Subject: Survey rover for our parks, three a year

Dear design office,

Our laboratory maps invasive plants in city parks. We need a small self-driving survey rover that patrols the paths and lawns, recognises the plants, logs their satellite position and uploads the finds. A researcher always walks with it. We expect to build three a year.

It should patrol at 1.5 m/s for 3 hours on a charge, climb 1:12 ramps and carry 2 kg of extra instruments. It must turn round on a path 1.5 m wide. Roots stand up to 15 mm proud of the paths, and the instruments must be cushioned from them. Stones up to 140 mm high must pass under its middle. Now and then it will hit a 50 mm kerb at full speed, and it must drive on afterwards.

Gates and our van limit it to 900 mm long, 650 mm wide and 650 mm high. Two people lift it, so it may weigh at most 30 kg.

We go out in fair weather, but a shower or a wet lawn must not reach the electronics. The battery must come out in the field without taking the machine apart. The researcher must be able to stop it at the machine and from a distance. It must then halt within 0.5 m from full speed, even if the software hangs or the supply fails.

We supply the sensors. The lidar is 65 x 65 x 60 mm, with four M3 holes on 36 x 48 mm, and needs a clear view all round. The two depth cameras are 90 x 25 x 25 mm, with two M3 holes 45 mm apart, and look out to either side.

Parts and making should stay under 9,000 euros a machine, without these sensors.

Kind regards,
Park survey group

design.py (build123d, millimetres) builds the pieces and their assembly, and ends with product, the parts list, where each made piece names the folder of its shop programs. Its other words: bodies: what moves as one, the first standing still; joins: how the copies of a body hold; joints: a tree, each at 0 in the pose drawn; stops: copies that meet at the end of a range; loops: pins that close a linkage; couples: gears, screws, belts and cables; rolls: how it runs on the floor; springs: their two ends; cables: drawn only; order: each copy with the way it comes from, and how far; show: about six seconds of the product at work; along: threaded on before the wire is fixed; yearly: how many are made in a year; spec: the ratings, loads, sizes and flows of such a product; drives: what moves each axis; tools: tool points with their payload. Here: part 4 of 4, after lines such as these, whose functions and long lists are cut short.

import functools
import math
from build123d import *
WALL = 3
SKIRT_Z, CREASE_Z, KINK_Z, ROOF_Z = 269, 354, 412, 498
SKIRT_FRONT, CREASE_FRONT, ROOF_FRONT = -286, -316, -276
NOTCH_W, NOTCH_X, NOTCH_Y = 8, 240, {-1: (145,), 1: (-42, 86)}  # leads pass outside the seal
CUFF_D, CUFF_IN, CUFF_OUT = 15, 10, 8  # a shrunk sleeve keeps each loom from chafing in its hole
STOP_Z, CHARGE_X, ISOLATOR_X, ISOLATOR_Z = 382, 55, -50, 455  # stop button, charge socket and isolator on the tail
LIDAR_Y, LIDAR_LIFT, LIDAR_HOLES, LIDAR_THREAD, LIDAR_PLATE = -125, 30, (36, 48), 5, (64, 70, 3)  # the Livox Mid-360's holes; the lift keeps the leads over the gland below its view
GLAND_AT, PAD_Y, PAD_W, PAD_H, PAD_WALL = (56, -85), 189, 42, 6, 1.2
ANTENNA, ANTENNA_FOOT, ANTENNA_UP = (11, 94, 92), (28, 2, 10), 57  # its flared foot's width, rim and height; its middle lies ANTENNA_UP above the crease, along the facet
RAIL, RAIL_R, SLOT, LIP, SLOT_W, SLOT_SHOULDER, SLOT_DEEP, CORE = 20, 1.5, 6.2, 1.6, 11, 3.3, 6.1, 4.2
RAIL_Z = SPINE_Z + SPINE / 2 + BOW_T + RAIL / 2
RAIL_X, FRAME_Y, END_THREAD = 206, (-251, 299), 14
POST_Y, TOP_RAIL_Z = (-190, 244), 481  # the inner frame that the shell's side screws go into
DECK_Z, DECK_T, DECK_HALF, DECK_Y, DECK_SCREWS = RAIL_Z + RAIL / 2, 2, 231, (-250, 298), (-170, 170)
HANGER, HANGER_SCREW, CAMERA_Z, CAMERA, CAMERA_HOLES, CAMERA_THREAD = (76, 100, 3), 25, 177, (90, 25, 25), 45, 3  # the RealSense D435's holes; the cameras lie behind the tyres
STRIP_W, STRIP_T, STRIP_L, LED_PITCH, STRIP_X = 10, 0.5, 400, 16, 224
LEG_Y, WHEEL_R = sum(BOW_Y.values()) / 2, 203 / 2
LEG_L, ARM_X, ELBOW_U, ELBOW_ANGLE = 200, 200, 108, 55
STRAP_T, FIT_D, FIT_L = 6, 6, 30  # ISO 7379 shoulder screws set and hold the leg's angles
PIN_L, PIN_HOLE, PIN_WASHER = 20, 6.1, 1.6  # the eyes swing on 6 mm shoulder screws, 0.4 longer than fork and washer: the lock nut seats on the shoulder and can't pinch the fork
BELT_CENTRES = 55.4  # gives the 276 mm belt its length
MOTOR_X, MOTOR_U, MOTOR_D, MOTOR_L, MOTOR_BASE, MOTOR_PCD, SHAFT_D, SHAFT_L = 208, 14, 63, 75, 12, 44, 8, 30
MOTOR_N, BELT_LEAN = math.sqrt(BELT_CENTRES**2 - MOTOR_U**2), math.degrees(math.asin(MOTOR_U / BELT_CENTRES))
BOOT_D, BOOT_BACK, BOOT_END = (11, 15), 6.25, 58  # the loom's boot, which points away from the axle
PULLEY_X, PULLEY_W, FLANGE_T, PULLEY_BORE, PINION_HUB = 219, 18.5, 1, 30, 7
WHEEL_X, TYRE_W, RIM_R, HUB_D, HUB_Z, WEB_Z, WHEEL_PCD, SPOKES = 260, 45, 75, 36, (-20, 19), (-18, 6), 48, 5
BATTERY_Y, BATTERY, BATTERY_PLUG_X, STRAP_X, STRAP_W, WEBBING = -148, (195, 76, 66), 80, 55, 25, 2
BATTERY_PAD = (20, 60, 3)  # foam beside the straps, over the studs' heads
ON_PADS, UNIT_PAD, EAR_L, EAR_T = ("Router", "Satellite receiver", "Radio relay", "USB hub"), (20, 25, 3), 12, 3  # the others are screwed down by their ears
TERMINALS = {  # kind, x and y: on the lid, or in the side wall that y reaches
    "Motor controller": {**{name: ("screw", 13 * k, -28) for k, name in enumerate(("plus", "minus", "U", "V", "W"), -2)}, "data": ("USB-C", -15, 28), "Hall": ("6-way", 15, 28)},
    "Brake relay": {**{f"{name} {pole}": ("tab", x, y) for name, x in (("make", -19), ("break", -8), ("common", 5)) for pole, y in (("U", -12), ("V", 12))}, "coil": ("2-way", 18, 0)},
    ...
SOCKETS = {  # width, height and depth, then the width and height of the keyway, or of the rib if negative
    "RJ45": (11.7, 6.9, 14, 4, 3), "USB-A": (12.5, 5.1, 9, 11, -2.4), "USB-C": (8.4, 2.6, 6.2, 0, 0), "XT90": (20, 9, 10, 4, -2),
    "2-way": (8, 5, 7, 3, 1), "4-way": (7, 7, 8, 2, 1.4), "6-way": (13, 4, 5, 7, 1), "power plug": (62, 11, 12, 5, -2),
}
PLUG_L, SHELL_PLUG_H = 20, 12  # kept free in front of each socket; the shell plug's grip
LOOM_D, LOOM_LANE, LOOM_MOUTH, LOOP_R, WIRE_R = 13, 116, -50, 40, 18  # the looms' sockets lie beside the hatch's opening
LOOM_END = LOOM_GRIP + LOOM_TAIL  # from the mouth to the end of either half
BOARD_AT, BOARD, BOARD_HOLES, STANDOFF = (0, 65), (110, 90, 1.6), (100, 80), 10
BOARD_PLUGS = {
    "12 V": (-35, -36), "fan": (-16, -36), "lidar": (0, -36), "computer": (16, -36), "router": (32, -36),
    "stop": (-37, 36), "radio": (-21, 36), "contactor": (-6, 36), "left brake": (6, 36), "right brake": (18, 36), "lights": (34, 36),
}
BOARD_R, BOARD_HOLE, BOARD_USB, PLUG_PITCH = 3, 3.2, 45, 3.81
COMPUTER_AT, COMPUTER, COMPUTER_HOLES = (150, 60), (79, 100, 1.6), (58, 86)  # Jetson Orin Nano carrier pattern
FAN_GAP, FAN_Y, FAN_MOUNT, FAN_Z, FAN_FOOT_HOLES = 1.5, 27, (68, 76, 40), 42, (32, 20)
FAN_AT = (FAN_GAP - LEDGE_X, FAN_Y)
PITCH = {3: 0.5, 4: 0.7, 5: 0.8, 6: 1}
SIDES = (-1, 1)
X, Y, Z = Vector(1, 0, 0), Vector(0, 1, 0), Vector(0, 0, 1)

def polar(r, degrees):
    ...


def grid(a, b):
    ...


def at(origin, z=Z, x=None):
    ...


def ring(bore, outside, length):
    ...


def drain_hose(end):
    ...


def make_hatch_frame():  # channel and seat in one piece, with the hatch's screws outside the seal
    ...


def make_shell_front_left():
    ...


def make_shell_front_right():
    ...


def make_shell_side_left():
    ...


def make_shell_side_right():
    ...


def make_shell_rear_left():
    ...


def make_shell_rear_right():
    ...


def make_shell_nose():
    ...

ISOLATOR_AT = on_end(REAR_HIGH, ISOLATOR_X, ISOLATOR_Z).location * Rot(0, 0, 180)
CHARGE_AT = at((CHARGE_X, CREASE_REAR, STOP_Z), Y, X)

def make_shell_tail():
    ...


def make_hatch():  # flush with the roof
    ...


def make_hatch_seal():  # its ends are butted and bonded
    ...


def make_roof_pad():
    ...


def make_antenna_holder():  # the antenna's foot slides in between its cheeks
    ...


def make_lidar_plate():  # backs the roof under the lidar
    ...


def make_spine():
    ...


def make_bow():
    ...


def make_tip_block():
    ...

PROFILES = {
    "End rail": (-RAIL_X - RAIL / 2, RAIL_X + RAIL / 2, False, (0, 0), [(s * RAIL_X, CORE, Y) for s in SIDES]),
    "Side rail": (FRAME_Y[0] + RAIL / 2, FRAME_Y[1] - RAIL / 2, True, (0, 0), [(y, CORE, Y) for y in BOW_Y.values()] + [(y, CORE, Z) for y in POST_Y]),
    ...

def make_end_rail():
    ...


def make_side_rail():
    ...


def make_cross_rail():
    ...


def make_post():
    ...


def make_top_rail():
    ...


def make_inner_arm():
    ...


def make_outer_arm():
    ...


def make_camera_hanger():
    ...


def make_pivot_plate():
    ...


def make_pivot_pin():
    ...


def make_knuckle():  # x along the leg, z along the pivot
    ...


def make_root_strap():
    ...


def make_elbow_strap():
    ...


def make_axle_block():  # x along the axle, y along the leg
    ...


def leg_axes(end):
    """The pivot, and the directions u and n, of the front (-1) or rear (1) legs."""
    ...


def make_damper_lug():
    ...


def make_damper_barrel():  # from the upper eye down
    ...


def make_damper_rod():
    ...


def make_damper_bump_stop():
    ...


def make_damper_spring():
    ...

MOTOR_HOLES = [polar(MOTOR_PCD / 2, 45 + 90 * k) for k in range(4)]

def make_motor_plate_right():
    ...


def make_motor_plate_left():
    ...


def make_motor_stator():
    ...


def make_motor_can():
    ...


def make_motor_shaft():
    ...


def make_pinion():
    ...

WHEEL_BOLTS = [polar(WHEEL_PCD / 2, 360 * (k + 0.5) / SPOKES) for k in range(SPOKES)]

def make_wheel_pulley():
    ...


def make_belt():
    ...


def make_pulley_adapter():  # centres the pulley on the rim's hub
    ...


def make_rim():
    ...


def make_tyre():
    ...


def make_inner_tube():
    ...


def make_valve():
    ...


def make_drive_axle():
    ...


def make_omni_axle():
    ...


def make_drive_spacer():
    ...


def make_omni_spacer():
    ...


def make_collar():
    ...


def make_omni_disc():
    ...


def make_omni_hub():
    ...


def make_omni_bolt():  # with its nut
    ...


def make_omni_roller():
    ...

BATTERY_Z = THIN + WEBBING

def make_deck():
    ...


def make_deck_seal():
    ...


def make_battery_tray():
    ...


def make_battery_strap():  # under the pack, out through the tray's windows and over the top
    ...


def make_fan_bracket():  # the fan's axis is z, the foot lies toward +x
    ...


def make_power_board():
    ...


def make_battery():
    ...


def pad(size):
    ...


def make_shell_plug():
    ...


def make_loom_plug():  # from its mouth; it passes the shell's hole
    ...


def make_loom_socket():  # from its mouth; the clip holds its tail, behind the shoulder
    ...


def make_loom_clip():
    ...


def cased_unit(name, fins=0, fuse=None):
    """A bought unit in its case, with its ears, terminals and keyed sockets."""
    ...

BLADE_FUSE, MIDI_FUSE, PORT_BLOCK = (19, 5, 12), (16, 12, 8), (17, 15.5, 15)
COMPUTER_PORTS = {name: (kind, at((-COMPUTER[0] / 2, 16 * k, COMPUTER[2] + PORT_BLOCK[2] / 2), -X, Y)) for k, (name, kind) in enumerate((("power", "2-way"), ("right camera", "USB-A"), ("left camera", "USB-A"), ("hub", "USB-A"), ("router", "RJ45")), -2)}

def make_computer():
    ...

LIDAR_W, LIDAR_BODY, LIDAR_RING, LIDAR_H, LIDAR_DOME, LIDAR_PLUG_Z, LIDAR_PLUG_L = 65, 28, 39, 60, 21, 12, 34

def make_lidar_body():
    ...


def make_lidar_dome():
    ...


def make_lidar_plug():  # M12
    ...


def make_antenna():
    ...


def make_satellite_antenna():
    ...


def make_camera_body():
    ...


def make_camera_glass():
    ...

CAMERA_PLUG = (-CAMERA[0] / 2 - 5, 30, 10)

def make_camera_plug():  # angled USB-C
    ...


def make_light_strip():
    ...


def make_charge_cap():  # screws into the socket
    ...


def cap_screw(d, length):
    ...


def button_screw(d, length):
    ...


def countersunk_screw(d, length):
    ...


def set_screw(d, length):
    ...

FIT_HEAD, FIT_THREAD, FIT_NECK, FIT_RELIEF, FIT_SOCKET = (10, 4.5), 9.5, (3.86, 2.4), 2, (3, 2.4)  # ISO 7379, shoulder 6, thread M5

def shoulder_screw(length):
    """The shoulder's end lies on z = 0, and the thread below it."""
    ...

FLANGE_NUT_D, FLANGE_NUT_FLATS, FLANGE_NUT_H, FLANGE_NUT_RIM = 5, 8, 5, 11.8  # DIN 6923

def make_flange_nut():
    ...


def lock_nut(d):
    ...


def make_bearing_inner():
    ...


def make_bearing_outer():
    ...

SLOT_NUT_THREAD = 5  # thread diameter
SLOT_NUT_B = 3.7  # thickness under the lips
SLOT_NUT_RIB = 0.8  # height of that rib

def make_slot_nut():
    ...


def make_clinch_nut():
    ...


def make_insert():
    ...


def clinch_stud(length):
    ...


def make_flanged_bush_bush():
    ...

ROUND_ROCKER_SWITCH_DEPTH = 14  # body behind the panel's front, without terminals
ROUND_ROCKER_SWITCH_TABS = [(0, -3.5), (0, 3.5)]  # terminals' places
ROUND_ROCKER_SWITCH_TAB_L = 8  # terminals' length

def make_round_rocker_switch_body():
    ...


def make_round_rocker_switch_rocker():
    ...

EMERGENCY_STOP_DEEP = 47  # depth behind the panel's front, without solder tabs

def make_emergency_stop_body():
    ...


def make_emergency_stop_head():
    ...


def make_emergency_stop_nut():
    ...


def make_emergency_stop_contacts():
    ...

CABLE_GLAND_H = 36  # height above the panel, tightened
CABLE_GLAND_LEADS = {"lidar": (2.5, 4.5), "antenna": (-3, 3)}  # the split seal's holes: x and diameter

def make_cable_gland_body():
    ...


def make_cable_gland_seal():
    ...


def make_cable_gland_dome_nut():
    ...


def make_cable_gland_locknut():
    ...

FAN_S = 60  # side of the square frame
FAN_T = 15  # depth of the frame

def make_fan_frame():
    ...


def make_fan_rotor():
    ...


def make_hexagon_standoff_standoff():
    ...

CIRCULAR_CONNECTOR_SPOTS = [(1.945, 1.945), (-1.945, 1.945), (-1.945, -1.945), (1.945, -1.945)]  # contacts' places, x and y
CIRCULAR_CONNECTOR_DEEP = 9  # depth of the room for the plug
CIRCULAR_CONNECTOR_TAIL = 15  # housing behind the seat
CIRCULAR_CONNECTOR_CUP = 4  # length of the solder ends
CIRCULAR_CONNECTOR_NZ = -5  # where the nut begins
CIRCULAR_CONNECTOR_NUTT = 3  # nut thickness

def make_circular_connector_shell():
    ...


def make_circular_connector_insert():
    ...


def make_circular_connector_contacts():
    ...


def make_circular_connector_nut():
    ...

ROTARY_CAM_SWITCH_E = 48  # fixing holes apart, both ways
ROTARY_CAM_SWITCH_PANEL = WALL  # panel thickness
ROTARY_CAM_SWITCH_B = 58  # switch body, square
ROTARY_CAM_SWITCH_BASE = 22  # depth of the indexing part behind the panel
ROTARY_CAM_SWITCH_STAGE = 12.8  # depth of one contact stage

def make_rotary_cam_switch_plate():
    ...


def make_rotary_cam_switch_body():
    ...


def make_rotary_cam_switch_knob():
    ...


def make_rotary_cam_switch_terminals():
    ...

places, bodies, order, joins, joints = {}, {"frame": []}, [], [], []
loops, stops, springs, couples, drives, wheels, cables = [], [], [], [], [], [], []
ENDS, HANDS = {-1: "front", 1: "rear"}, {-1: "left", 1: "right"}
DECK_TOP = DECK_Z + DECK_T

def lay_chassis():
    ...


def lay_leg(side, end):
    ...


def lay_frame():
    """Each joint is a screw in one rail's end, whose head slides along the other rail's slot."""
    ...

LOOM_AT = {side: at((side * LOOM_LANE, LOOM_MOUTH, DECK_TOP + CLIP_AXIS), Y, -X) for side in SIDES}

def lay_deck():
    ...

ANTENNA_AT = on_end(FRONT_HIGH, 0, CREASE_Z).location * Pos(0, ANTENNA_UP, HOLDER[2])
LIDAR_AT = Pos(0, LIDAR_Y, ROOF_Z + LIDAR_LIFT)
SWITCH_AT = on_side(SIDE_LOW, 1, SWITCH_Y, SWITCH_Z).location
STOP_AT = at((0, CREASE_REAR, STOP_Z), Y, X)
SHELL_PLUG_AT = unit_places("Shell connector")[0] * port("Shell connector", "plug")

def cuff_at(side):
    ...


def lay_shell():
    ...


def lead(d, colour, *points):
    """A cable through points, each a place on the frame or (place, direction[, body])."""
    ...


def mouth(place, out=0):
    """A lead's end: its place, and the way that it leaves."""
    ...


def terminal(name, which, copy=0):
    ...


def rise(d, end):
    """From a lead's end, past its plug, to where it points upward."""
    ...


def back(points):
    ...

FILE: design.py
def climb(d, end, high, toward):
    """From a lead's end up to the height high, where it heads for toward."""
    points = rise(d, end)
    spot = points[-1][0]
    across = Vector(toward.X - spot.X, toward.Y - spot.Y, 0)
    bend, top = min(across.length / 2 - 0.5, 6 * d + 5, high - spot.Z - 1), Vector(spot.X, spot.Y, high)
    return points + [[top - Z * bend, Z], [top + across.normalized() * bend, across]]


def arch(d, colour, a, b, high):
    """A lead between two ends, over what lies between them."""
    lead(d, colour, *climb(d, a, high, rise(d, b)[-1][0]), *back(climb(d, b, high, rise(d, a)[-1][0])))


def down_to(d, colour, points, end, high):
    """A lead through points, then level at the height high and down to its end."""
    lead(d, colour, *points, *back(climb(d, end, high, Vector(points[-1][0]))))


def service_loop(x, y, z, heading):
    """One falling turn to the left in a lead from the shell, which leaves it slack enough to be unplugged through the hatch."""
    centre = Vector(x, y, z) + Vector(polar(LOOP_R, heading + 90))
    return [[centre + Vector(*polar(LOOP_R, heading + 90 * (k - 1)), -2 * k), (*polar(1, heading + 90 * k), 0)] for k in range(5)]


def board_plug(name, dx=0):
    return [Vector(*BOARD_AT, DECK_TOP + STANDOFF + BOARD[2]) + Vector(BOARD_PLUGS[name]) + X * dx, Z]


def computer_port(name):
    return mouth(Pos(*COMPUTER_AT, DECK_TOP + STANDOFF) * COMPUTER_PORTS[name][1])


def lay_supply():
    cell = lambda s: [Vector(BATTERY_PLUG_X + s * SOCKETS["XT90"][0] / 4, BATTERY_Y, DECK_TOP + BATTERY_Z + BATTERY[2]), Z]
    joint = lambda pole: terminal("Shell connector", pole)
    plug = lambda pole: mouth(SHELL_PLUG_AT * Pos(TERMINALS["Shell connector"][pole][1], 0), SHELL_PLUG_H)
    fused, main = terminal("Main fuse", "out"), terminal("Contactor", "in")
    arch(5, "red", cell(1), terminal("Main fuse", "in"), 372)
    arch(5, "black", cell(-1), terminal("Bus block", "minus"), 372)
    arch(5, "red", fused, joint("battery"), 330)
    arch(5, "red", joint("run"), main, 364)
    arch(5, "red", terminal("Contactor", "out"), terminal("Bus block", "plus"), 358)
    arch(4, "red", main, terminal("Supply fuse", "in"), 358)
    arch(2.5, "red", terminal("Supply fuse", "out"), joint("on in"), 322)
    arch(2.5, "red", joint("on out"), terminal("Converter", "plus"), 322)
    arch(2.5, "black", terminal("Bus block", "minus low"), terminal("Converter", "minus"), 328)
    arch(4, "red", fused, terminal("Charge fuse", "in"), 338)
    arch(2.5, "red", terminal("Charge fuse", "out"), joint("charge"), 315)
    arch(2.5, "black", terminal("Bus block", "minus charge"), joint("minus"), 315)

    tabs, inward = [(SWITCH_AT * Pos(x, y, -ROUND_ROCKER_SWITCH_DEPTH - ROUND_ROCKER_SWITCH_TAB_L)).position for x, y in ROUND_ROCKER_SWITCH_TABS], -Plane(SWITCH_AT).z_dir
    for tab, pole, z in zip(tabs, ("on in", "on out"), (402, 416)):
        down_to(2.5, "red", [[tab, inward], [(175, -228, z - 40), (-0.7, 0.5, 1)], *service_loop(185, -160, z, 90), [(140, -45, z - 35), (-1, 0.4, -0.3)]], plug(pole), z - 52)
    stage = lambda k: -ROTARY_CAM_SWITCH_PANEL - ROTARY_CAM_SWITCH_BASE - (k + 0.5) * ROTARY_CAM_SWITCH_STAGE
    contact = lambda side, row, k: mouth(ISOLATOR_AT * at((side * (ROTARY_CAM_SWITCH_B / 2 - 1.5), row * ROTARY_CAM_SWITCH_B / 4, stage(k)), X * side))
    cup = lambda s: mouth(CHARGE_AT * at((*[s * a for a in CIRCULAR_CONNECTOR_SPOTS[0]], -CIRCULAR_CONNECTOR_TAIL - CIRCULAR_CONNECTOR_CUP), -Z))
    aft = lambda k: [[(-150 + 6 * k, 220, 420), -Y], [(-150 + 6 * k, 90, 400), (0.1, -1, -0.3)]]
    # each of the isolator's contacts lies across one row of a stage: the lower row closes at "run", the upper at "charge"
    down_to(5, "red", [contact(-1, -1, 0), [(0, 298, 412), (0, -1, -0.4)], [(-30, 262, 404), (-1, -0.4, 0)], [(-150, 180, 404), -Y], aft(0)[1]], plug("run"), 384)
    for k, (d, pole, end) in enumerate(((5, "battery", contact(1, -1, 0)), (2.5, "charge", contact(1, 1, 2))), 1):
        down_to(d, "red", [end, [end[0] + Vector(-55, -35, 0), (-0.3, -1, 0)], *aft(k)], plug(pole), 384 - 6 * k)
    down_to(2.5, "black", [cup(-1), [(0, 250, 440), -X], [(-90, 240, 430), (-1, -0.3, -0.1)], aft(3)[1]], plug("minus"), 366)
    lead(2.5, "red", contact(-1, 1, 2), [(30, 292, 425), (1, 0, -0.6)], [(CHARGE_X, 315, 392), (0.2, 1, -0.6)], *back([cup(1)]))


def lay_signals():
    arch(5, "black", terminal("Converter", "out"), board_plug("12 V"), 335)
    arch(4, "black", board_plug("computer"), computer_port("power"), 325)
    arch(4, "black", board_plug("router"), terminal("Router", "power"), 330)
    arch(3, "black", board_plug("contactor"), terminal("Contactor", "coil"), 350)
    arch(4, "black", board_plug("radio"), terminal("Radio relay", "loop"), 335)
    arch(5, "blue", computer_port("router"), terminal("Router", "data"), 345)
    arch(3.5, "black", computer_port("hub"), terminal("USB hub", "computer"), 325)
    arch(3.5, "black", terminal("USB hub", "receiver"), terminal("Satellite receiver", "data"), 315)
    arch(3.5, "black", terminal("USB hub", "board"), [Vector(*BOARD_AT, DECK_TOP + STANDOFF + BOARD[2] + 5) + X * BOARD_USB, X], 322)
    arch(2.4, "black", board_plug("fan"), [Vector(FAN_AT[0] + DECK_T + FAN_T / 2, FAN_Y, DECK_TOP + FAN_Z + FAN_S / 2), Z], 358)
    stop = (STOP_AT * Pos(0, 0, -EMERGENCY_STOP_DEEP)).position
    lead(5, "black", *climb(5, board_plug("stop"), STOP_Z + 8, stop), *service_loop(-10, 230, STOP_Z + 8, 90), [stop, Y])
    down_to(2, "black", [[(0, PAD_Y, ROOF_Z), -Z], [(0, PAD_Y, ROOF_Z - 25), -Z], *service_loop(40, PAD_Y, 440, 0), [(90, 215, 400), (0, 1, -0.8)]], terminal("Satellite receiver", "aerial"), 360)

    gland = lambda dx, z: Vector(GLAND_AT[0] + dx, GLAND_AT[1], ROOF_Z + z)
    tail, (x, d) = (LIDAR_AT * Pos(0, LIDAR_W / 2 + LIDAR_PLUG_L, LIDAR_PLUG_Z)).position, CABLE_GLAND_LEADS["lidar"]
    fork = [Vector(130, 20, 395), (-1, 1, -0.5)]
    lead(d, "black", [tail, Y], [tail + Vector(18, 18, 4), (1, 0, 0.2)], [gland(-12, 53) + Y * 16, (0.5, -0.8, 0.1)], [gland(x, CABLE_GLAND_H - 2), -Z], [gland(x, -20), -Z], *service_loop(110, GLAND_AT[1], 450, 0), [(160, -35, 425), (0, 1, -0.4)], fork)
    for end in (board_plug("lidar"), terminal("Router", "lidar")):
        down_to(3.5, "black", [fork], end, 356)
    feed, (x, d) = ANTENNA_AT * Pos(0, ANTENNA[1] / 2 + 12, 20), CABLE_GLAND_LEADS["antenna"]
    roof = [[feed.position, Plane(ANTENNA_AT).y_dir], [(0, ROOF_FRONT + 4, ROOF_Z + 4), Y], [(20, -215, ROOF_Z + 2), (0.4, 1, 0)], [(40, -150, ROOF_Z + 2), (0.1, 1, 0)], [gland(-21, 28) - Y * 27, (0, 0.2, 1)], [gland(-13, CABLE_GLAND_H + 12) - Y * 11, (0.8, 1, 0)]]
    down_to(d, "black", [*roof, [gland(x, CABLE_GLAND_H - 3), -Z], [gland(x, -15), -Z], [gland(x - 25, -36), -X], *service_loop(-110, GLAND_AT[1], 462, 180), [(-175, -20, 440), (0, 1, -0.2)], [(-175, 200, 380), (0, 1, -0.2)]], terminal("Router", "aerial"), 360)

    for side in SIDES:
        flip = lambda a, b, c: Vector(side * a, b, c)
        usb, notch = (at((side * (RAIL_X - RAIL / 2), 0, CAMERA_Z), X * side, Y * side) * Pos(*CAMERA_PLUG)).position, flip(NOTCH_X - NOTCH_W / 2, NOTCH_Y[side][0], DECK_Z)
        loop = [[flip(221, -46, 236), flip(0.8, 0.2, 0.6)]]  # straight up to the notch, above the camera's view
        if side < 0:
            loop = [[flip(216, 72, 230), flip(0.4, 1, 0.2)], [flip(233, 122, 242), flip(0.2, 1, 0.2)]]
        down_to(4, "black", [[usb, Z], *loop, [notch, Z], [notch + Z * 25, Z], [flip(195, notch.Y, 345), flip(-1, 0, 0.2)]], computer_port(f"{HANDS[side]} camera"), 350)
        corner = [flip(STRIP_X, (sum(POST_Y) - STRIP_L) / 2, DECK_Z - 1.5), -Y]  # the strips are chained round the front corners
        lead(2, "white", corner, [flip(STRIP_X, DECK_Y[0], DECK_Z - 1.5), -Y], [flip(STRIP_X - 9, FRAME_Y[0] - STRIP_W / 2 - 2, DECK_Z + 2), flip(-1, 0, 0)], [flip(STRIP_L / 2, FRAME_Y[0] - STRIP_W / 2, DECK_Z + 1.5), flip(-1, 0, 0)])
    # the chain's input is the right strip's rear end; from there its leads lie in the side rail's outer slot
    pads, face = Vector(STRIP_X - 2, (sum(POST_Y) + STRIP_L) / 2, DECK_Z - 1.5), RAIL_X + RAIL / 2
    tucked = [[pads, Y], [pads + Vector(0, 7, -7), -Z], [pads - Z * 14, -Y], *[[Vector(face + dx, y, RAIL_Z), -Y] for dx, y in ((3, 205), (-5, 180), (-5, 110), (3, 85))]]
    for k, colour in enumerate(("white", "green", "red")):  # ground, data and 12 V
        shift, notch = Vector(2 * k, 0.8 * k, 0), Vector(DECK_HALF + 2, NOTCH_Y[1][1] - 1, DECK_Z)
        hanging = [[Vector(228, 68, 235), -Z], [Vector(230, 68, 190), -Z], [Vector(235, 77, 179), (0.5, 0.8, 0)], [Vector(240, 86, 192), Z], [notch, Z], [notch + Z * 25, Z], [Vector(195, 110, 340), -X]]
        down_to(2, colour, [[p + X * shift.X, way] for p, way in tucked] + [[p + shift, way] for p, way in hanging], board_plug("lights", PLUG_PITCH * (1 - k)), 334 + 3 * k)


def lay_motor_leads(side):
    hand, flip, (pivot, u, n) = HANDS[side], lambda a, b, c: Vector(side * a, b, c), leg_axes(-1)
    drive, relay = (functools.partial(terminal, name, copy=side > 0) for name in ("Motor controller", "Brake relay"))
    arch(4, "red", terminal("Bus block", f"plus {hand}"), drive("plus"), 385 if side > 0 else 335)
    arch(4, "black", terminal("Bus block", f"minus {hand}"), drive("minus"), 380 if side > 0 else 341)
    arch(3.5, "black", terminal("USB hub", hand), drive("data"), 366)
    arch(3, "black", board_plug(f"{hand} brake"), relay("coil"), 342)
    tail, back_end = ((LOOM_AT[side] * Pos(0, 0, s * LOOM_END)).position for s in SIDES)

    def wire(d, colour, dx, dz, end, high):
        """From the socket's tail straight up, short of the units behind it."""
        start = back_end + Vector(dx, 0, dz)
        knee = [start + (Y + Z) * (WIRE_R - dz), Z]
        lead(d, colour, [start, Y], *climb(d, knee, high, end[0]), *back(climb(d, end, high, knee[0])))

    for k, (pole, colour) in enumerate((("U", "blue"), ("V", "green"))):
        arch(3.5, colour, drive(pole), relay(f"make {pole}"), 332)
        wire(3.5, colour, 4 * k - 2, -2, relay(f"common {pole}"), 330 + 5 * k)
    arch(3.5, "yellow", drive("W"), relay("break U"), 338)
    arch(3.5, "yellow", relay("break U"), relay("break V"), 326)
    wire(3.5, "yellow", -2, 2, relay("break V"), 340)
    wire(3, "black", 2, 2, drive("Hall"), 322)
    cuff, toward = cuff_at(side), (u * MOTOR_U + n * MOTOR_N).normalized()
    boot = pivot + flip(MOTOR_X - BOOT_BACK, 0, 0) + u * LEG_L + toward * (BELT_CENTRES + BOOT_END)
    slack = [flip(163, -338, 256), flip(1.1, 0.3, -1)]
    lead(LOOM_D, "black", [tail, -Y], [tail + Vector(0, -70, 4), (0, -1, 0.15)], [flip(LOOM_LANE - 2, -235, 303), flip(-0.05, -1, 0.35)], *[[cuff.offset(s).origin, cuff.z_dir] for s in (-CUFF_IN, CUFF_OUT)], slack, [boot, -toward, f"front {hand} leg"])


lay_chassis()
for leg_end in SIDES:
    for leg_side in SIDES:
        lay_leg(leg_side, leg_end)
lay_frame()
lay_deck()
lay_shell()
lay_supply()
lay_signals()
for motor_side in SIDES:
    lay_motor_leads(motor_side)

if __name__ == "__main__":
    copies = lambda name, piece: [place * piece for place in places[name]]
    assembly = Compound(children=[
        *copies("Spine", make_spine()),  # Spine
        *copies("Bow", make_bow()),  # Bow
        *copies("Tip block", make_tip_block()),  # Tip block
        *copies("Pivot plate", make_pivot_plate()),  # Pivot plate
        *copies("Pivot pin", make_pivot_pin()),  # Pivot pin
        *copies("Knuckle", make_knuckle()),  # Knuckle
        *copies("Inner arm", make_inner_arm()),  # Inner arm
        *copies("Outer arm", make_outer_arm()),  # Outer arm
        *copies("Root strap", make_root_strap()),  # Root strap
        *copies("Elbow strap", make_elbow_strap()),  # Elbow strap
        *copies("Damper lug", make_damper_lug()),  # Damper lug
        *copies("Axle block", make_axle_block()),  # Axle block
        *copies("Drive axle", make_drive_axle()),  # Drive axle
        *copies("Omni axle", make_omni_axle()),  # Omni axle
        *copies("Motor plate left", make_motor_plate_left()),  # Motor plate left
        *copies("Motor plate right", make_motor_plate_right()),  # Motor plate right
        *copies("Pulley adapter", make_pulley_adapter()),  # Pulley adapter
        *copies("Drive spacer", make_drive_spacer()),  # Drive spacer
        *copies("Omni spacer", make_omni_spacer()),  # Omni spacer
        *copies("Collar", make_collar()),  # Collar
        *copies("Side rail", make_side_rail()),  # Side rail
        *copies("Cross rail", make_cross_rail()),  # Cross rail
        *copies("End rail", make_end_rail()),  # End rail
        *copies("Post", make_post()),  # Post
        *copies("Top rail", make_top_rail()),  # Top rail
        *copies("Camera hanger", make_camera_hanger()),  # Camera hanger
        *copies("Deck", make_deck()),  # Deck
        *copies("Fan bracket", make_fan_bracket()),  # Fan bracket
        *copies("Battery tray", make_battery_tray()),  # Battery tray
        *copies("Lidar plate", make_lidar_plate()),  # Lidar plate
        *copies("Power board", make_power_board()),  # Power board
        *copies("Shell nose", make_shell_nose()),  # Shell nose
        *copies("Shell tail", make_shell_tail()),  # Shell tail
        *copies("Shell front left", make_shell_front_left()),  # Shell front left
        *copies("Shell front right", make_shell_front_right()),  # Shell front right
        *copies("Shell side left", make_shell_side_left()),  # Shell side left
        *copies("Shell side right", make_shell_side_right()),  # Shell side right
        *copies("Shell rear left", make_shell_rear_left()),  # Shell rear left
        *copies("Shell rear right", make_shell_rear_right()),  # Shell rear right
        *copies("Hatch frame", make_hatch_frame()),  # Hatch frame
        *copies("Hatch", make_hatch()),  # Hatch
        *copies("Roof pad", make_roof_pad()),  # Roof pad
        *copies("Antenna holder", make_antenna_holder()),  # Antenna holder
        *copies("Damper barrel", make_damper_barrel()),  # Damper barrel
        *copies("Damper rod", make_damper_rod()),  # Damper rod
        *copies("Damper spring", make_damper_spring()),  # Damper spring
        *copies("Damper bump stop", make_damper_bump_stop()),  # Damper bump stop
        *copies("Motor stator", make_motor_stator()),  # Motor stator
        *copies("Motor can", make_motor_can()),  # Motor can
        *copies("Motor shaft", make_motor_shaft()),  # Motor shaft
        *copies("Pinion", make_pinion()),  # Pinion
        *copies("Wheel pulley", make_wheel_pulley()),  # Wheel pulley
        *copies("Belt", make_belt()),  # Belt
        *copies("Rim", make_rim()),  # Rim
        *copies("Tyre", make_tyre()),  # Tyre
        *copies("Inner tube", make_inner_tube()),  # Inner tube
        *copies("Valve", make_valve()),  # Valve
        *copies("Omni hub", make_omni_hub()),  # Omni hub
        *copies("Omni disc", make_omni_disc()),  # Omni disc
        *copies("Omni bolt", make_omni_bolt()),  # Omni bolt
        *copies("Omni roller", make_omni_roller()),  # Omni roller
        *copies("Camera body", make_camera_body()),  # Camera body
        *copies("Camera glass", make_camera_glass()),  # Camera glass
        *copies("Camera plug", make_camera_plug()),  # Camera plug
        *copies("Light strip", make_light_strip()),  # Light strip
        *copies("Lidar body", make_lidar_body()),  # Lidar body
        *copies("Lidar dome", make_lidar_dome()),  # Lidar dome
        *copies("Lidar plug", make_lidar_plug()),  # Lidar plug
        *copies("Antenna", make_antenna()),  # Antenna
        *copies("Satellite antenna", make_satellite_antenna()),  # Satellite antenna
        *copies("Battery", make_battery()),  # Battery
        *copies("Computer", make_computer()),  # Computer
        *copies("Isolator plate", make_rotary_cam_switch_plate()),  # Isolator plate
        *copies("Isolator body", make_rotary_cam_switch_body()),  # Isolator body
        *copies("Isolator knob", make_rotary_cam_switch_knob()),  # Isolator knob
        *copies("Isolator terminals", make_rotary_cam_switch_terminals()),  # Isolator terminals
        *copies("Charge socket shell", make_circular_connector_shell()),  # Charge socket shell
        *copies("Charge socket insert", make_circular_connector_insert()),  # Charge socket insert
        *copies("Charge socket contacts", make_circular_connector_contacts()),  # Charge socket contacts
        *copies("Charge socket nut", make_circular_connector_nut()),  # Charge socket nut
        *copies("Charge cap", make_charge_cap()),  # Charge cap
        *copies("Battery strap", make_battery_strap()),  # Battery strap
        *copies("Battery pad", pad(BATTERY_PAD)),  # Battery pad
        *copies("Mounting pad", pad(UNIT_PAD)),  # Mounting pad
        *copies("Deck seal", make_deck_seal()),  # Deck seal
        *copies("Hatch seal", make_hatch_seal()),  # Hatch seal
        *copies("Drain hose front", drain_hose(-1)),  # Drain hose front
        *copies("Drain hose rear", drain_hose(1)),  # Drain hose rear
        *copies("Loom plug", make_loom_plug()),  # Loom plug
        *copies("Loom socket", make_loom_socket()),  # Loom socket
        *copies("Loom cuff", ring(LOOM_D, CUFF_D, CUFF_IN + CUFF_OUT)),  # Loom cuff
        *copies("Loom clip", make_loom_clip()),  # Loom clip
        *copies("Fan frame", make_fan_frame()),  # Fan frame
        *copies("Fan rotor", make_fan_rotor()),  # Fan rotor
        *copies("Motor controller", cased_unit("Motor controller", 9)),  # Motor controller
        *copies("Brake relay", cased_unit("Brake relay")),  # Brake relay
        *copies("Shell connector", cased_unit("Shell connector")),  # Shell connector
        *copies("Shell plug", make_shell_plug()),  # Shell plug
        *copies("Main fuse", cased_unit("Main fuse", fuse=MIDI_FUSE)),  # Main fuse
        *copies("Supply fuse", cased_unit("Supply fuse", fuse=BLADE_FUSE)),  # Supply fuse
        *copies("Charge fuse", cased_unit("Charge fuse", fuse=BLADE_FUSE)),  # Charge fuse
        *copies("USB hub", cased_unit("USB hub")),  # USB hub
        *copies("Contactor", cased_unit("Contactor")),  # Contactor
        *copies("Bus block", cased_unit("Bus block")),  # Bus block
        *copies("Converter", cased_unit("Converter", 10)),  # Converter
        *copies("Router", cased_unit("Router")),  # Router
        *copies("Satellite receiver", cased_unit("Satellite receiver")),  # Satellite receiver
        *copies("Radio relay", cased_unit("Radio relay")),  # Radio relay
        *copies("Bearing inner ring", make_bearing_inner()),  # Bearing inner ring
        *copies("Bearing outer ring", make_bearing_outer()),  # Bearing outer ring
        *copies("Pivot bush", make_flanged_bush_bush()),  # Pivot bush
        *copies("Slot nut", make_slot_nut()),  # Slot nut
        *copies("Clinch nut", make_clinch_nut()),  # Clinch nut
        *copies("Fan stud", clinch_stud(25)),  # Fan stud
        *copies("Tray stud", clinch_stud(12)),  # Tray stud
        *copies("Insert", make_insert()),  # Insert
        *copies("Standoff", make_hexagon_standoff_standoff()),  # Standoff
        *copies("Lidar spacer", ring(3.2, 7, LIDAR_LIFT)),  # Lidar spacer
        *copies("Switch body", make_round_rocker_switch_body()),  # Switch body
        *copies("Switch rocker", make_round_rocker_switch_rocker()),  # Switch rocker
        *copies("Stop button body", make_emergency_stop_body()),  # Stop button body
        *copies("Stop button head", make_emergency_stop_head()),  # Stop button head
        *copies("Stop button nut", make_emergency_stop_nut()),  # Stop button nut
        *copies("Stop button contacts", make_emergency_stop_contacts()),  # Stop button contacts
        *copies("Gland body", make_cable_gland_body()),  # Gland body
        *copies("Gland seal", make_cable_gland_seal()),  # Gland seal
        *copies("Gland dome nut", make_cable_gland_dome_nut()),  # Gland dome nut
        *copies("Gland locknut", make_cable_gland_locknut()),  # Gland locknut
        *copies("Cap screw M3x6", cap_screw(3, 6)),  # Cap screw M3x6
        *copies("Cap screw M3x12", cap_screw(3, 12)),  # Cap screw M3x12
        *copies("Cap screw M3x40", cap_screw(3, 40)),  # Cap screw M3x40
        *copies("Cap screw M3x30", cap_screw(3, 30)),  # Cap screw M3x30
        *copies("Cap screw M4x10", cap_screw(4, 10)),  # Cap screw M4x10
        *copies("Cap screw M4x12", cap_screw(4, 12)),  # Cap screw M4x12
        *copies("Cap screw M5x14", cap_screw(5, 14)),  # Cap screw M5x14
        *copies("Cap screw M5x30", cap_screw(5, 30)),  # Cap screw M5x30
        *copies("Cap screw M5x65", cap_screw(5, 65)),  # Cap screw M5x65
        *copies("Cap screw M6x12", cap_screw(6, 12)),  # Cap screw M6x12
        *copies("Fitted bolt", shoulder_screw(FIT_L)),  # Fitted bolt
        *copies("Damper pin", shoulder_screw(PIN_L)),  # Damper pin
        *copies("Flange nut", make_flange_nut()),  # Flange nut
        *copies("Button screw M3x6", button_screw(3, 6)),  # Button screw M3x6
        *copies("Button screw M4x8", button_screw(4, 8)),  # Button screw M4x8
        *copies("Button screw M4x12", button_screw(4, 12)),  # Button screw M4x12
        *copies("Button screw M5x8", button_screw(5, 8)),  # Button screw M5x8
        *copies("Button screw M5x12", button_screw(5, 12)),  # Button screw M5x12
        *copies("Countersunk screw M3x8", countersunk_screw(3, 8)),  # Countersunk screw M3x8
        *copies("Countersunk screw M4x45", countersunk_screw(4, 45)),  # Countersunk screw M4x45
        *copies("Set screw M4x5", set_screw(4, 5)),  # Set screw M4x5
        *copies("Set screw M5x10", set_screw(5, 10)),  # Set screw M5x10
        *copies("Set screw M6x12", set_screw(6, 12)),  # Set screw M6x12
        *copies("Lock nut M3", lock_nut(3)),  # Lock nut M3
        *copies("Lock nut M4", lock_nut(4)),  # Lock nut M4
        *copies("Lock nut M5", lock_nut(5)),  # Lock nut M5
        *copies("Washer M3", ring(3.2, 7, 0.5)),  # Washer M3
        *copies("Washer M4", ring(4.3, 9, 0.8)),  # Washer M4
        *copies("Washer M5", ring(5.3, 10, 1)),  # Washer M5
        *copies("Washer M6", ring(6.4, 12, PIN_WASHER)),  # Washer M6
        *copies("Large washer M5", ring(5.3, 15, 1)),  # Large washer M5
        *copies("Large washer M6", ring(6.4, 25, 1.5)),  # Large washer M6
    ])


def made(material, finish, *names):
    return {name: {"folder": name.lower().replace(" ", "_"), "material": material, "finish": finish} for name in names}


def bought(name, material, finish, grams, threads=(), **more):
    return {"bought": name, "material": material, "finish": finish, "grams": grams, **({"threads": list(threads)} if threads else {}), **more}

def thread(d, start, end, male=False, pitch=None):
    return {"male": male, "d": d, "pitch": pitch or PITCH[d], "from": start, "to": end}


STANDARDS = {"Cap screw": "ISO4762", "Button screw": "ISO7380", "Countersunk screw": "ISO10642", "Set screw": "ISO4026", "Lock nut": "ISO10511", "Washer": "ISO7089"}
ARMS = ("Inner arm", "Outer arm")
KERB_BLOW, KERB_WAY = 980, leg_axes(-1)[1]  # a 50 mm kerb, met at full speed, strikes the tyre along its leg
DAMPER = "oil-filled coil-over damper, 95 mm between 6 mm eyes, 26 mm stroke, rubber bump stop, spring 5 N/mm, free length 60"
MOTOR = "brushless outrunner motor 6374, 190 KV, 24 V 40 A, with water-sealed windings and Hall sensors, shaft 8"
WHEEL = "pneumatic wheel 203 x 45 with five-bolt nylon rim, inner tube and valve, 60 kg"
OMNI = "double aluminium omni wheel 203 mm, 36 rollers, bearing hub, 50 kg"
CAMERA_NAME = "stereo depth camera 90 x 25 x 25, 5 V 2 W, with angled USB-C lead"
LIDAR = "360 degree lidar 65 x 65 x 60, 9 to 27 V 6.5 W, Ethernet, IP67, with M12 lead"
GLAND = "long-dome cable gland M20 x 1.5 with split two-hole seal, nylon, IP68"
STOP = "emergency stop button 22 mm, 40 mm head, twist release, 2 NC"
SWITCH = "round rocker switch with guard rim, hole 20, on-off, 10 A 250 V"
ISOLATOR = "rotary cam switch 32 A, 3 positions 1-0-2, 3-pole, plate 64 x 64, with IP65 gasket"
LOOM = "keyed round snap-in motor connector, three 30 A and six signal contacts, 15 across, plug and socket"
SHELL_PLUG = "six-pole keyed pluggable terminal block 41 A, with flanges, plug and header"
CHARGE = "circular connector M12 A, 4 pins, panel, front mount, 250 V, 4 A"
FAN = "axial fan 60 x 60 x 15, 12 V, 28 m3/h"

product = {
    "name": "Park survey rover",
    "yearly": 3,
    "pieces": {
        **made("stainless steel 304", "stainless steel", "Spine", "Motor plate left", "Motor plate right"),
        # The kerb's blow bends the pivot pin to 550 MPa, the drive axle to 270 (510 in its fillets), the axle block's tongue to 180, the inner arm to 170 and the root straps to 140.
        **made("alloy steel 42CrMo4", "nickel", "Pivot pin", "Drive axle", "Omni axle"),  # as sold, 30 HRC, proof stress 750 MPa or more
        **made("aluminium 6061-T6", "aluminium", *ARMS),  # profile of the structural grade, proof stress 240 MPa
        **made("aluminium 6063-T6", "aluminium", *[name for name in PROFILES if name not in ARMS]),
        **made("aluminium 6061-T6", "aluminium", "Tip block", "Pivot plate", "Knuckle", "Root strap", "Elbow strap", "Damper lug", "Axle block", "Pulley adapter", "Drive spacer", "Omni spacer", "Collar"),
        **made("aluminium 5052-H32", "aluminium", "Bow", "Camera hanger", "Deck", "Fan bracket", "Battery tray", "Lidar plate"),
        **made("PA12", "white plastic", "Hatch", "Hatch frame", "Roof pad", "Antenna holder", "Shell nose", "Shell tail", *[f"Shell {row} {hand}" for row in ("front", "side", "rear") for hand in HANDS.values()]),
        **made("FR4", "green", "Power board"),
        **{name: {"bought": f"{STANDARDS[kind]} {size}", "finish": "stainless steel"} for name in places for kind, _, size in [name.rpartition(" ")] if kind in STANDARDS},
        "Large washer M5": bought("large or penny washer ISO7093 M5, 15 x 1, zinc steel", "mild steel", "zinc steel", 1.2),
        "Large washer M6": bought("large or penny washer M6, 25 x 1.5, zinc steel", "mild steel", "zinc steel", 5.4),
        **{name: bought(f"shoulder screw 6 x {length}, M5, ISO 7379, 12.9", "alloy steel 12.9", "blackened steel", grams, [thread(5, (0, 0, -FIT_NECK[1]), (0, 0, -FIT_THREAD), True)]) for name, length, grams in (("Fitted bolt", FIT_L, 10.4), ("Damper pin", PIN_L, 8.2))},
        "Flange nut": bought("flange nut M5, smooth, class 8, zinc plated, DIN 6923", "steel, class 8", "zinc steel", 2.1, [thread(FLANGE_NUT_D, (0, 0, 0), (0, 0, FLANGE_NUT_H))]),
        "Slot nut": bought("T-slot nut for profile 20, slot 6, M5, with sprung ball, steel", "mild steel", "zinc steel", 2.5, [thread(SLOT_NUT_THREAD, (0, 0, SLOT_NUT_RIB), (0, 0, -SLOT_NUT_B))]),
        "Clinch nut": {"bought": "CLINCH M4"},
        "Fan stud": {"bought": "STUD M4x25"},
        "Tray stud": {"bought": "STUD M4x12"},
        "Insert": {"bought": "INSERT M3x4"},
        "Standoff": bought("hexagon standoff M3 x 10, female-female, 5.5 across flats, brass", "brass", "brass", 1.8, [thread(3, (0, 0, z), (0, 0, STANDOFF / 2)) for z in (0, STANDOFF)]),
        "Lidar spacer": bought("spacer sleeve 3.2 x 7 x 30, nylon", "pa6", "black plastic", 1),
        "Pivot bush": bought("flanged plain bush 16 x 18 x 12, flange 24, plastic", "filled pa6 with solid lubricant", "dark grey plastic", 1.22),
        "Bearing inner ring": {"bought": "BEARING 6000"},
        "Bearing outer ring": {"bought": "BEARING 6000"},
        "Damper barrel": bought(DAMPER, "aluminium", "black paint", 18),
        "Damper rod": bought(DAMPER, "steel", "blackened steel", 12),
        "Damper spring": bought(DAMPER, "spring steel", "blackened steel", 15),
        "Damper bump stop": bought(DAMPER, "rubber", "black rubber", 1),
        "Motor stator": bought(MOTOR, "steel", "black paint", 500, [thread(4, (x, y, 0), (x, y, -9)) for x, y in MOTOR_HOLES]),
        "Motor can": bought(MOTOR, "steel", "black paint", 310),
        "Motor shaft": bought(MOTOR, "steel", "steel", 40),
        "Pinion": bought("timing pulley HTD 3M, 20 teeth, 15 mm belt, bore 8", "aluminium 6061", "aluminium", 12, [thread(4, (0, SHAFT_D / 2, -PINION_HUB / 2), (0, 8.5, -PINION_HUB / 2))]),
        "Wheel pulley": bought("timing pulley HTD 3M, 80 teeth, 15 mm belt, five-bolt wheel pattern", "aluminium 6061", "aluminium", 165, [thread(4, (x, y, PULLEY_W), (x, y, 2)) for x, y in WHEEL_BOLTS]),
        "Belt": bought("timing belt round-tooth 3 mm, 15 wide, endless, 276 long, 92 teeth", "rubber", "black rubber", 9, flexible=True),
        "Rim": bought(WHEEL, "PA6-GF30", "black plastic", 210),
        "Tyre": bought(WHEEL, "rubber", "black rubber", 310),
        "Inner tube": bought(WHEEL, "rubber", "black rubber", 60),
        "Valve": bought(WHEEL, "brass", "brass", 7),
        "Omni hub": bought(OMNI, "aluminium", "aluminium", 80),
        "Omni disc": bought(OMNI, "aluminium", "aluminium", 390),
        "Omni bolt": bought(OMNI, "stainless steel", "stainless steel", 4),
        "Omni roller": bought(OMNI, "rubber", "black rubber", 10),
        "Camera body": bought(CAMERA_NAME, "aluminium", "aluminium", 66, [thread(3, (s * CAMERA_HOLES / 2, 0, 0), (s * CAMERA_HOLES / 2, 0, CAMERA_THREAD)) for s in SIDES]),
        "Camera glass": bought(CAMERA_NAME, "glass", "black plastic", 6),
        "Camera plug": bought(CAMERA_NAME, "pvc", "black rubber", 5),
        "Lidar body": bought(LIDAR, "aluminium", "aluminium", 230, [thread(3, (x, y, 0), (x, y, LIDAR_THREAD)) for x, y in grid(*LIDAR_HOLES)]),
        "Lidar dome": bought(LIDAR, "glass", "#06202c plastic", 35),
        "Lidar plug": bought(LIDAR, "pvc", "black rubber", 15),
        "Antenna": bought("flat panel antenna for 4G, 94 x 92 x 11, with coaxial lead", "abs", "black plastic", 70),
        "Satellite antenna": bought("active GNSS patch antenna 35 x 35, 3.3 V, with coaxial lead", "ceramic", "grey plastic", 15),
        "Light strip": bought("self-adhesive addressable LED strip, 400 long, 12 V 3 W, IP65", "pet", "white plastic", 10),
        "Gland body": bought(GLAND, "pa6", "black plastic", 8, [thread(20, (0, 0, 1), (0, 0, -9), True, 1.5)]),
        "Gland seal": bought(GLAND, "rubber", "black rubber", 3),
        "Gland dome nut": bought(GLAND, "pa6", "black plastic", 5),
        "Gland locknut": bought(GLAND, "pa6", "black plastic", 2, [thread(20, (0, 0, -WALL), (0, 0, -WALL - 6), pitch=1.5)]),
        "Switch body": bought(SWITCH, "pa6", "black plastic", 4),
        "Switch rocker": bought(SWITCH, "pc", "black plastic", 1.6),
        "Stop button body": bought(STOP, "pa6", "black plastic", 14, [thread(22, (0, 0, -13), (0, 0, -0.5), True, 1.5)]),
        "Stop button head": bought(STOP, "pa6", "red plastic", 14),
        "Stop button nut": bought(STOP, "pa6", "grey plastic", 4, [thread(22, (0, 0, -8), (0, 0, -2), pitch=1.5)]),
        "Stop button contacts": bought(STOP, "pa6", "grey plastic", 28),
        "Isolator plate": bought(ISOLATOR, "abs", "grey plastic", 20),
        "Isolator body": bought(ISOLATOR, "pa6", "black plastic", 183, [thread(4, (x, y, -WALL), (x, y, -WALL - 12)) for x, y in grid(ROTARY_CAM_SWITCH_E, ROTARY_CAM_SWITCH_E)]),
        "Isolator knob": bought(ISOLATOR, "pa6", "black plastic", 16),
        "Isolator terminals": bought(ISOLATOR, "zinc steel", "zinc steel", 19),
        "Charge socket shell": bought(CHARGE, "brass, nickel plated", "nickel", 18, [thread(16, (0, 0, -15), (0, 0, 0), True, 1.5), thread(12, (0, 0, -5), (0, 0, 4), pitch=1)]),
        "Charge socket insert": bought(CHARGE, "pa66", "black plastic", 2),
        "Charge socket contacts": bought(CHARGE, "brass, gold plated", "gold", 0.77),
        "Charge socket nut": bought(CHARGE, "brass, nickel plated", "nickel", 2.8, [thread(16, (0, 0, CIRCULAR_CONNECTOR_NZ), (0, 0, CIRCULAR_CONNECTOR_NZ + CIRCULAR_CONNECTOR_NUTT), pitch=1.5)]),
        "Charge cap": bought("screw cap for an M12 socket, with seal, IP67", "pa6", "black plastic", 2, [thread(12, (0, 0, 0), (0, 0, 1 - CIRCULAR_CONNECTOR_DEEP), True, 1)]),
        "Battery strap": bought("hook-and-loop cinch strap 25 x 400", "fabric", "black rubber", 12),
        "Mounting pad": bought("pair of self-adhesive reclosable fastener pads 20 x 25", "pa6", "black plastic", 1),
        "Deck seal": bought("self-adhesive semi-closed-cell EPDM foam tape 8 x 6, 2 kPa at a third squeezed, 2 m", "foam", "black rubber", 10),
        "Hatch seal": bought("self-adhesive semi-closed-cell EPDM foam tape 8 x 3, 0.65 m", "foam", "black rubber", 2),
        "Drain hose front": bought("silicone hose 6 x 9, 340 long", "silicone", "clear", 13, flexible=True),
        "Drain hose rear": bought("silicone hose 6 x 9, 320 long", "silicone", "clear", 12, flexible=True),
        "Loom plug": bought(LOOM, "pvc", "black rubber", 14),
        "Loom socket": bought(LOOM, "pvc", "black rubber", 14),
        "Loom cuff": bought("adhesive-lined heat-shrink sleeve 19 / 6, 18 long", "rubber", "black rubber", 1),
        "Battery pad": bought("self-adhesive EPDM foam tape 20 x 3, 60 long", "foam", "black rubber", 0.5),
        "Loom clip": bought("nylon P-clip 13 mm, 12 wide, M5, black", "pa6", "black plastic", 1.4),
        "Fan frame": bought(FAN, "pbt, glass-filled", "black plastic", 24),
        "Fan rotor": bought(FAN, "pbt, glass-filled", "dark grey plastic", 17),
        "Battery": bought("lithium battery pack 6S 22.2 V 16 Ah 80 A, with protection board and thermistor", "pvc", "blue plastic", 1950),
        "Computer": bought("vision computer module on its carrier, 12 V 25 W, with heat sink and fan", "FR4", "dark grey plastic", 175),
        "Motor controller": bought("brushless motor controller 24 V 50 A with Hall inputs, USB, finned case with flanges", "aluminium", "aluminium", 190),
        "Brake relay": bought("power relay, two changeover contacts 40 A 28 V, coil 12 V 2 W, flange case", "pa6", "black plastic", 85),
        "Shell connector": bought(SHELL_PLUG, "pa6", "green plastic", 50),
        "Shell plug": bought(SHELL_PLUG, "pa6", "green plastic", 20),
        "Main fuse": bought("bolt-down fuse holder with 30 A MIDI fuse, 32 V", "pa6", "black plastic", 45),
        "Supply fuse": bought("bolt-down fuse holder with 7.5 A blade fuse, 32 V", "pa6", "black plastic", 30),
        "Charge fuse": bought("bolt-down fuse holder with 5 A blade fuse, 32 V", "pa6", "black plastic", 30),
        "USB hub": bought("four-port USB hub, 5 V 0.5 W, cased", "abs", "black plastic", 30),
        "Contactor": bought("DC contactor 48 V 100 A with precharge resistor and foot, coil 12 V 4 W", "pa6", "black plastic", 190),
        "Bus block": bought("two-pole distribution terminal block 48 V 100 A, covered", "pa6", "black plastic", 80),
        "Converter": bought("DC-DC converter 24 V to 12 V 10 A with input fuse, finned case with flanges", "aluminium", "aluminium", 260),
        "Router": bought("4G router 12 V 5 W with two Ethernet ports", "aluminium", "dark grey paint", 125),
        "Satellite receiver": bought("GNSS receiver 5 V 0.5 W, USB, cased", "abs", "grey plastic", 35),
        "Radio relay": bought("radio stop relay receiver 433 MHz, 12 V 0.5 W, contact 10 A", "abs", "black plastic", 45),
    },
    "bodies": bodies,
    "joins": joins,
    "joints": joints,
    "loops": loops,
    "stops": stops,
    "springs": springs,
    "couples": couples,
    "drives": drives,
    "rolls": {"along": [0, -1, 0], "wheels": wheels},
    "tools": [{"on": "Deck-1", "at": [0, 0, DECK_TOP], "payload_kg": 2}],
    # 22.2 V, 30 A, 10 AWG: battery > 30 A main fuse > isolator at "run" > contactor > bus block > two motor controllers (12 AWG; 26 A peak in the phases, 6 A each from the battery).
    #   Phases U and V pass each motor's brake relay; each braided loom carries three phases and the Hall lead, and unplugs through the hatch from a keyed socket that is clipped to the deck.
    # Brake: a relay that drops takes its motor off the controller and shorts all three phases. Both give about 100 N for each m/s, so the rover stops in 0.4 m from full speed,
    #   with or without a supply, and creeps at 0.1 to 0.2 m/s on a 1 : 12 ramp. There is no holding brake.
    # 22.2 V, 3.4 A, 18 AWG: contactor's live stud > 7.5 A supply fuse > on switch > converter; it stays on through a stop.
    # 25.2 V, 4 A: capped charge socket (two pins a pole) > isolator at "charge" > 5 A charge fuse > main fuse > battery. The socket is dead at "run", the rover at "charge", both at "0".
    #   The leads of isolator, charge socket and on switch share one keyed plug, the shell connector's.
    # 12 V, 5.1 A: converter > power board, which fuses the computer with its USB loads (2.5 A), lidar (0.6 A), router (0.4 A), light strips (0.8 A) and fan (0.13 A).
    # Stop: the coils of the contactor (0.33 A) and both brake relays (0.17 A each) are fed through one contact of the stop button and the radio relay, and return through the button's
    #   other contact and the board's watchdog transistor. The button, the radio and the coils each have a plug family of their own, which fits no 12 V outlet.
    # 5 V by USB from the computer: each camera on a port of its own; satellite receiver, the controllers' data and the board's microcontroller on the hub. Ethernet: lidar > router > computer.
    # Each black 12 V lead is a cable with both poles. The light strips' leads are red 12 V, green data and white ground; data runs from the right strip's rear end round the front to the left strip.
    "cables": cables,
    "order": order,
    "show": [
        {"move": {"roll": 450}, "seconds": 1.6},
        {"move": {"roll": 530, "front left leg": 5.5, "front right leg": 5.5}, "seconds": 0.5},
        {"move": {"roll": 610, "front left leg": 0, "front right leg": 0}, "seconds": 0.5},
        {"move": {"roll": 820}, "seconds": 0.8},
        {"move": {"roll": 900, "rear left leg": 5.5, "rear right leg": 5.5}, "seconds": 0.5},
        {"move": {"roll": 980, "rear left leg": 0, "rear right leg": 0}, "seconds": 0.5},
        {"move": {"roll": 1400}, "seconds": 1.6},
    ],
    "spec": {
        "grams": 22000,
        "volts": 22.2,
        "run_hours": 3,
        "loads": [{"on": "Tyre-2", "newtons": KERB_BLOW, "way": -KERB_WAY, "at": leg_axes(-1)[0] + X * WHEEL_X + KERB_WAY * (LEG_L + WHEEL_R)}],
    },
}
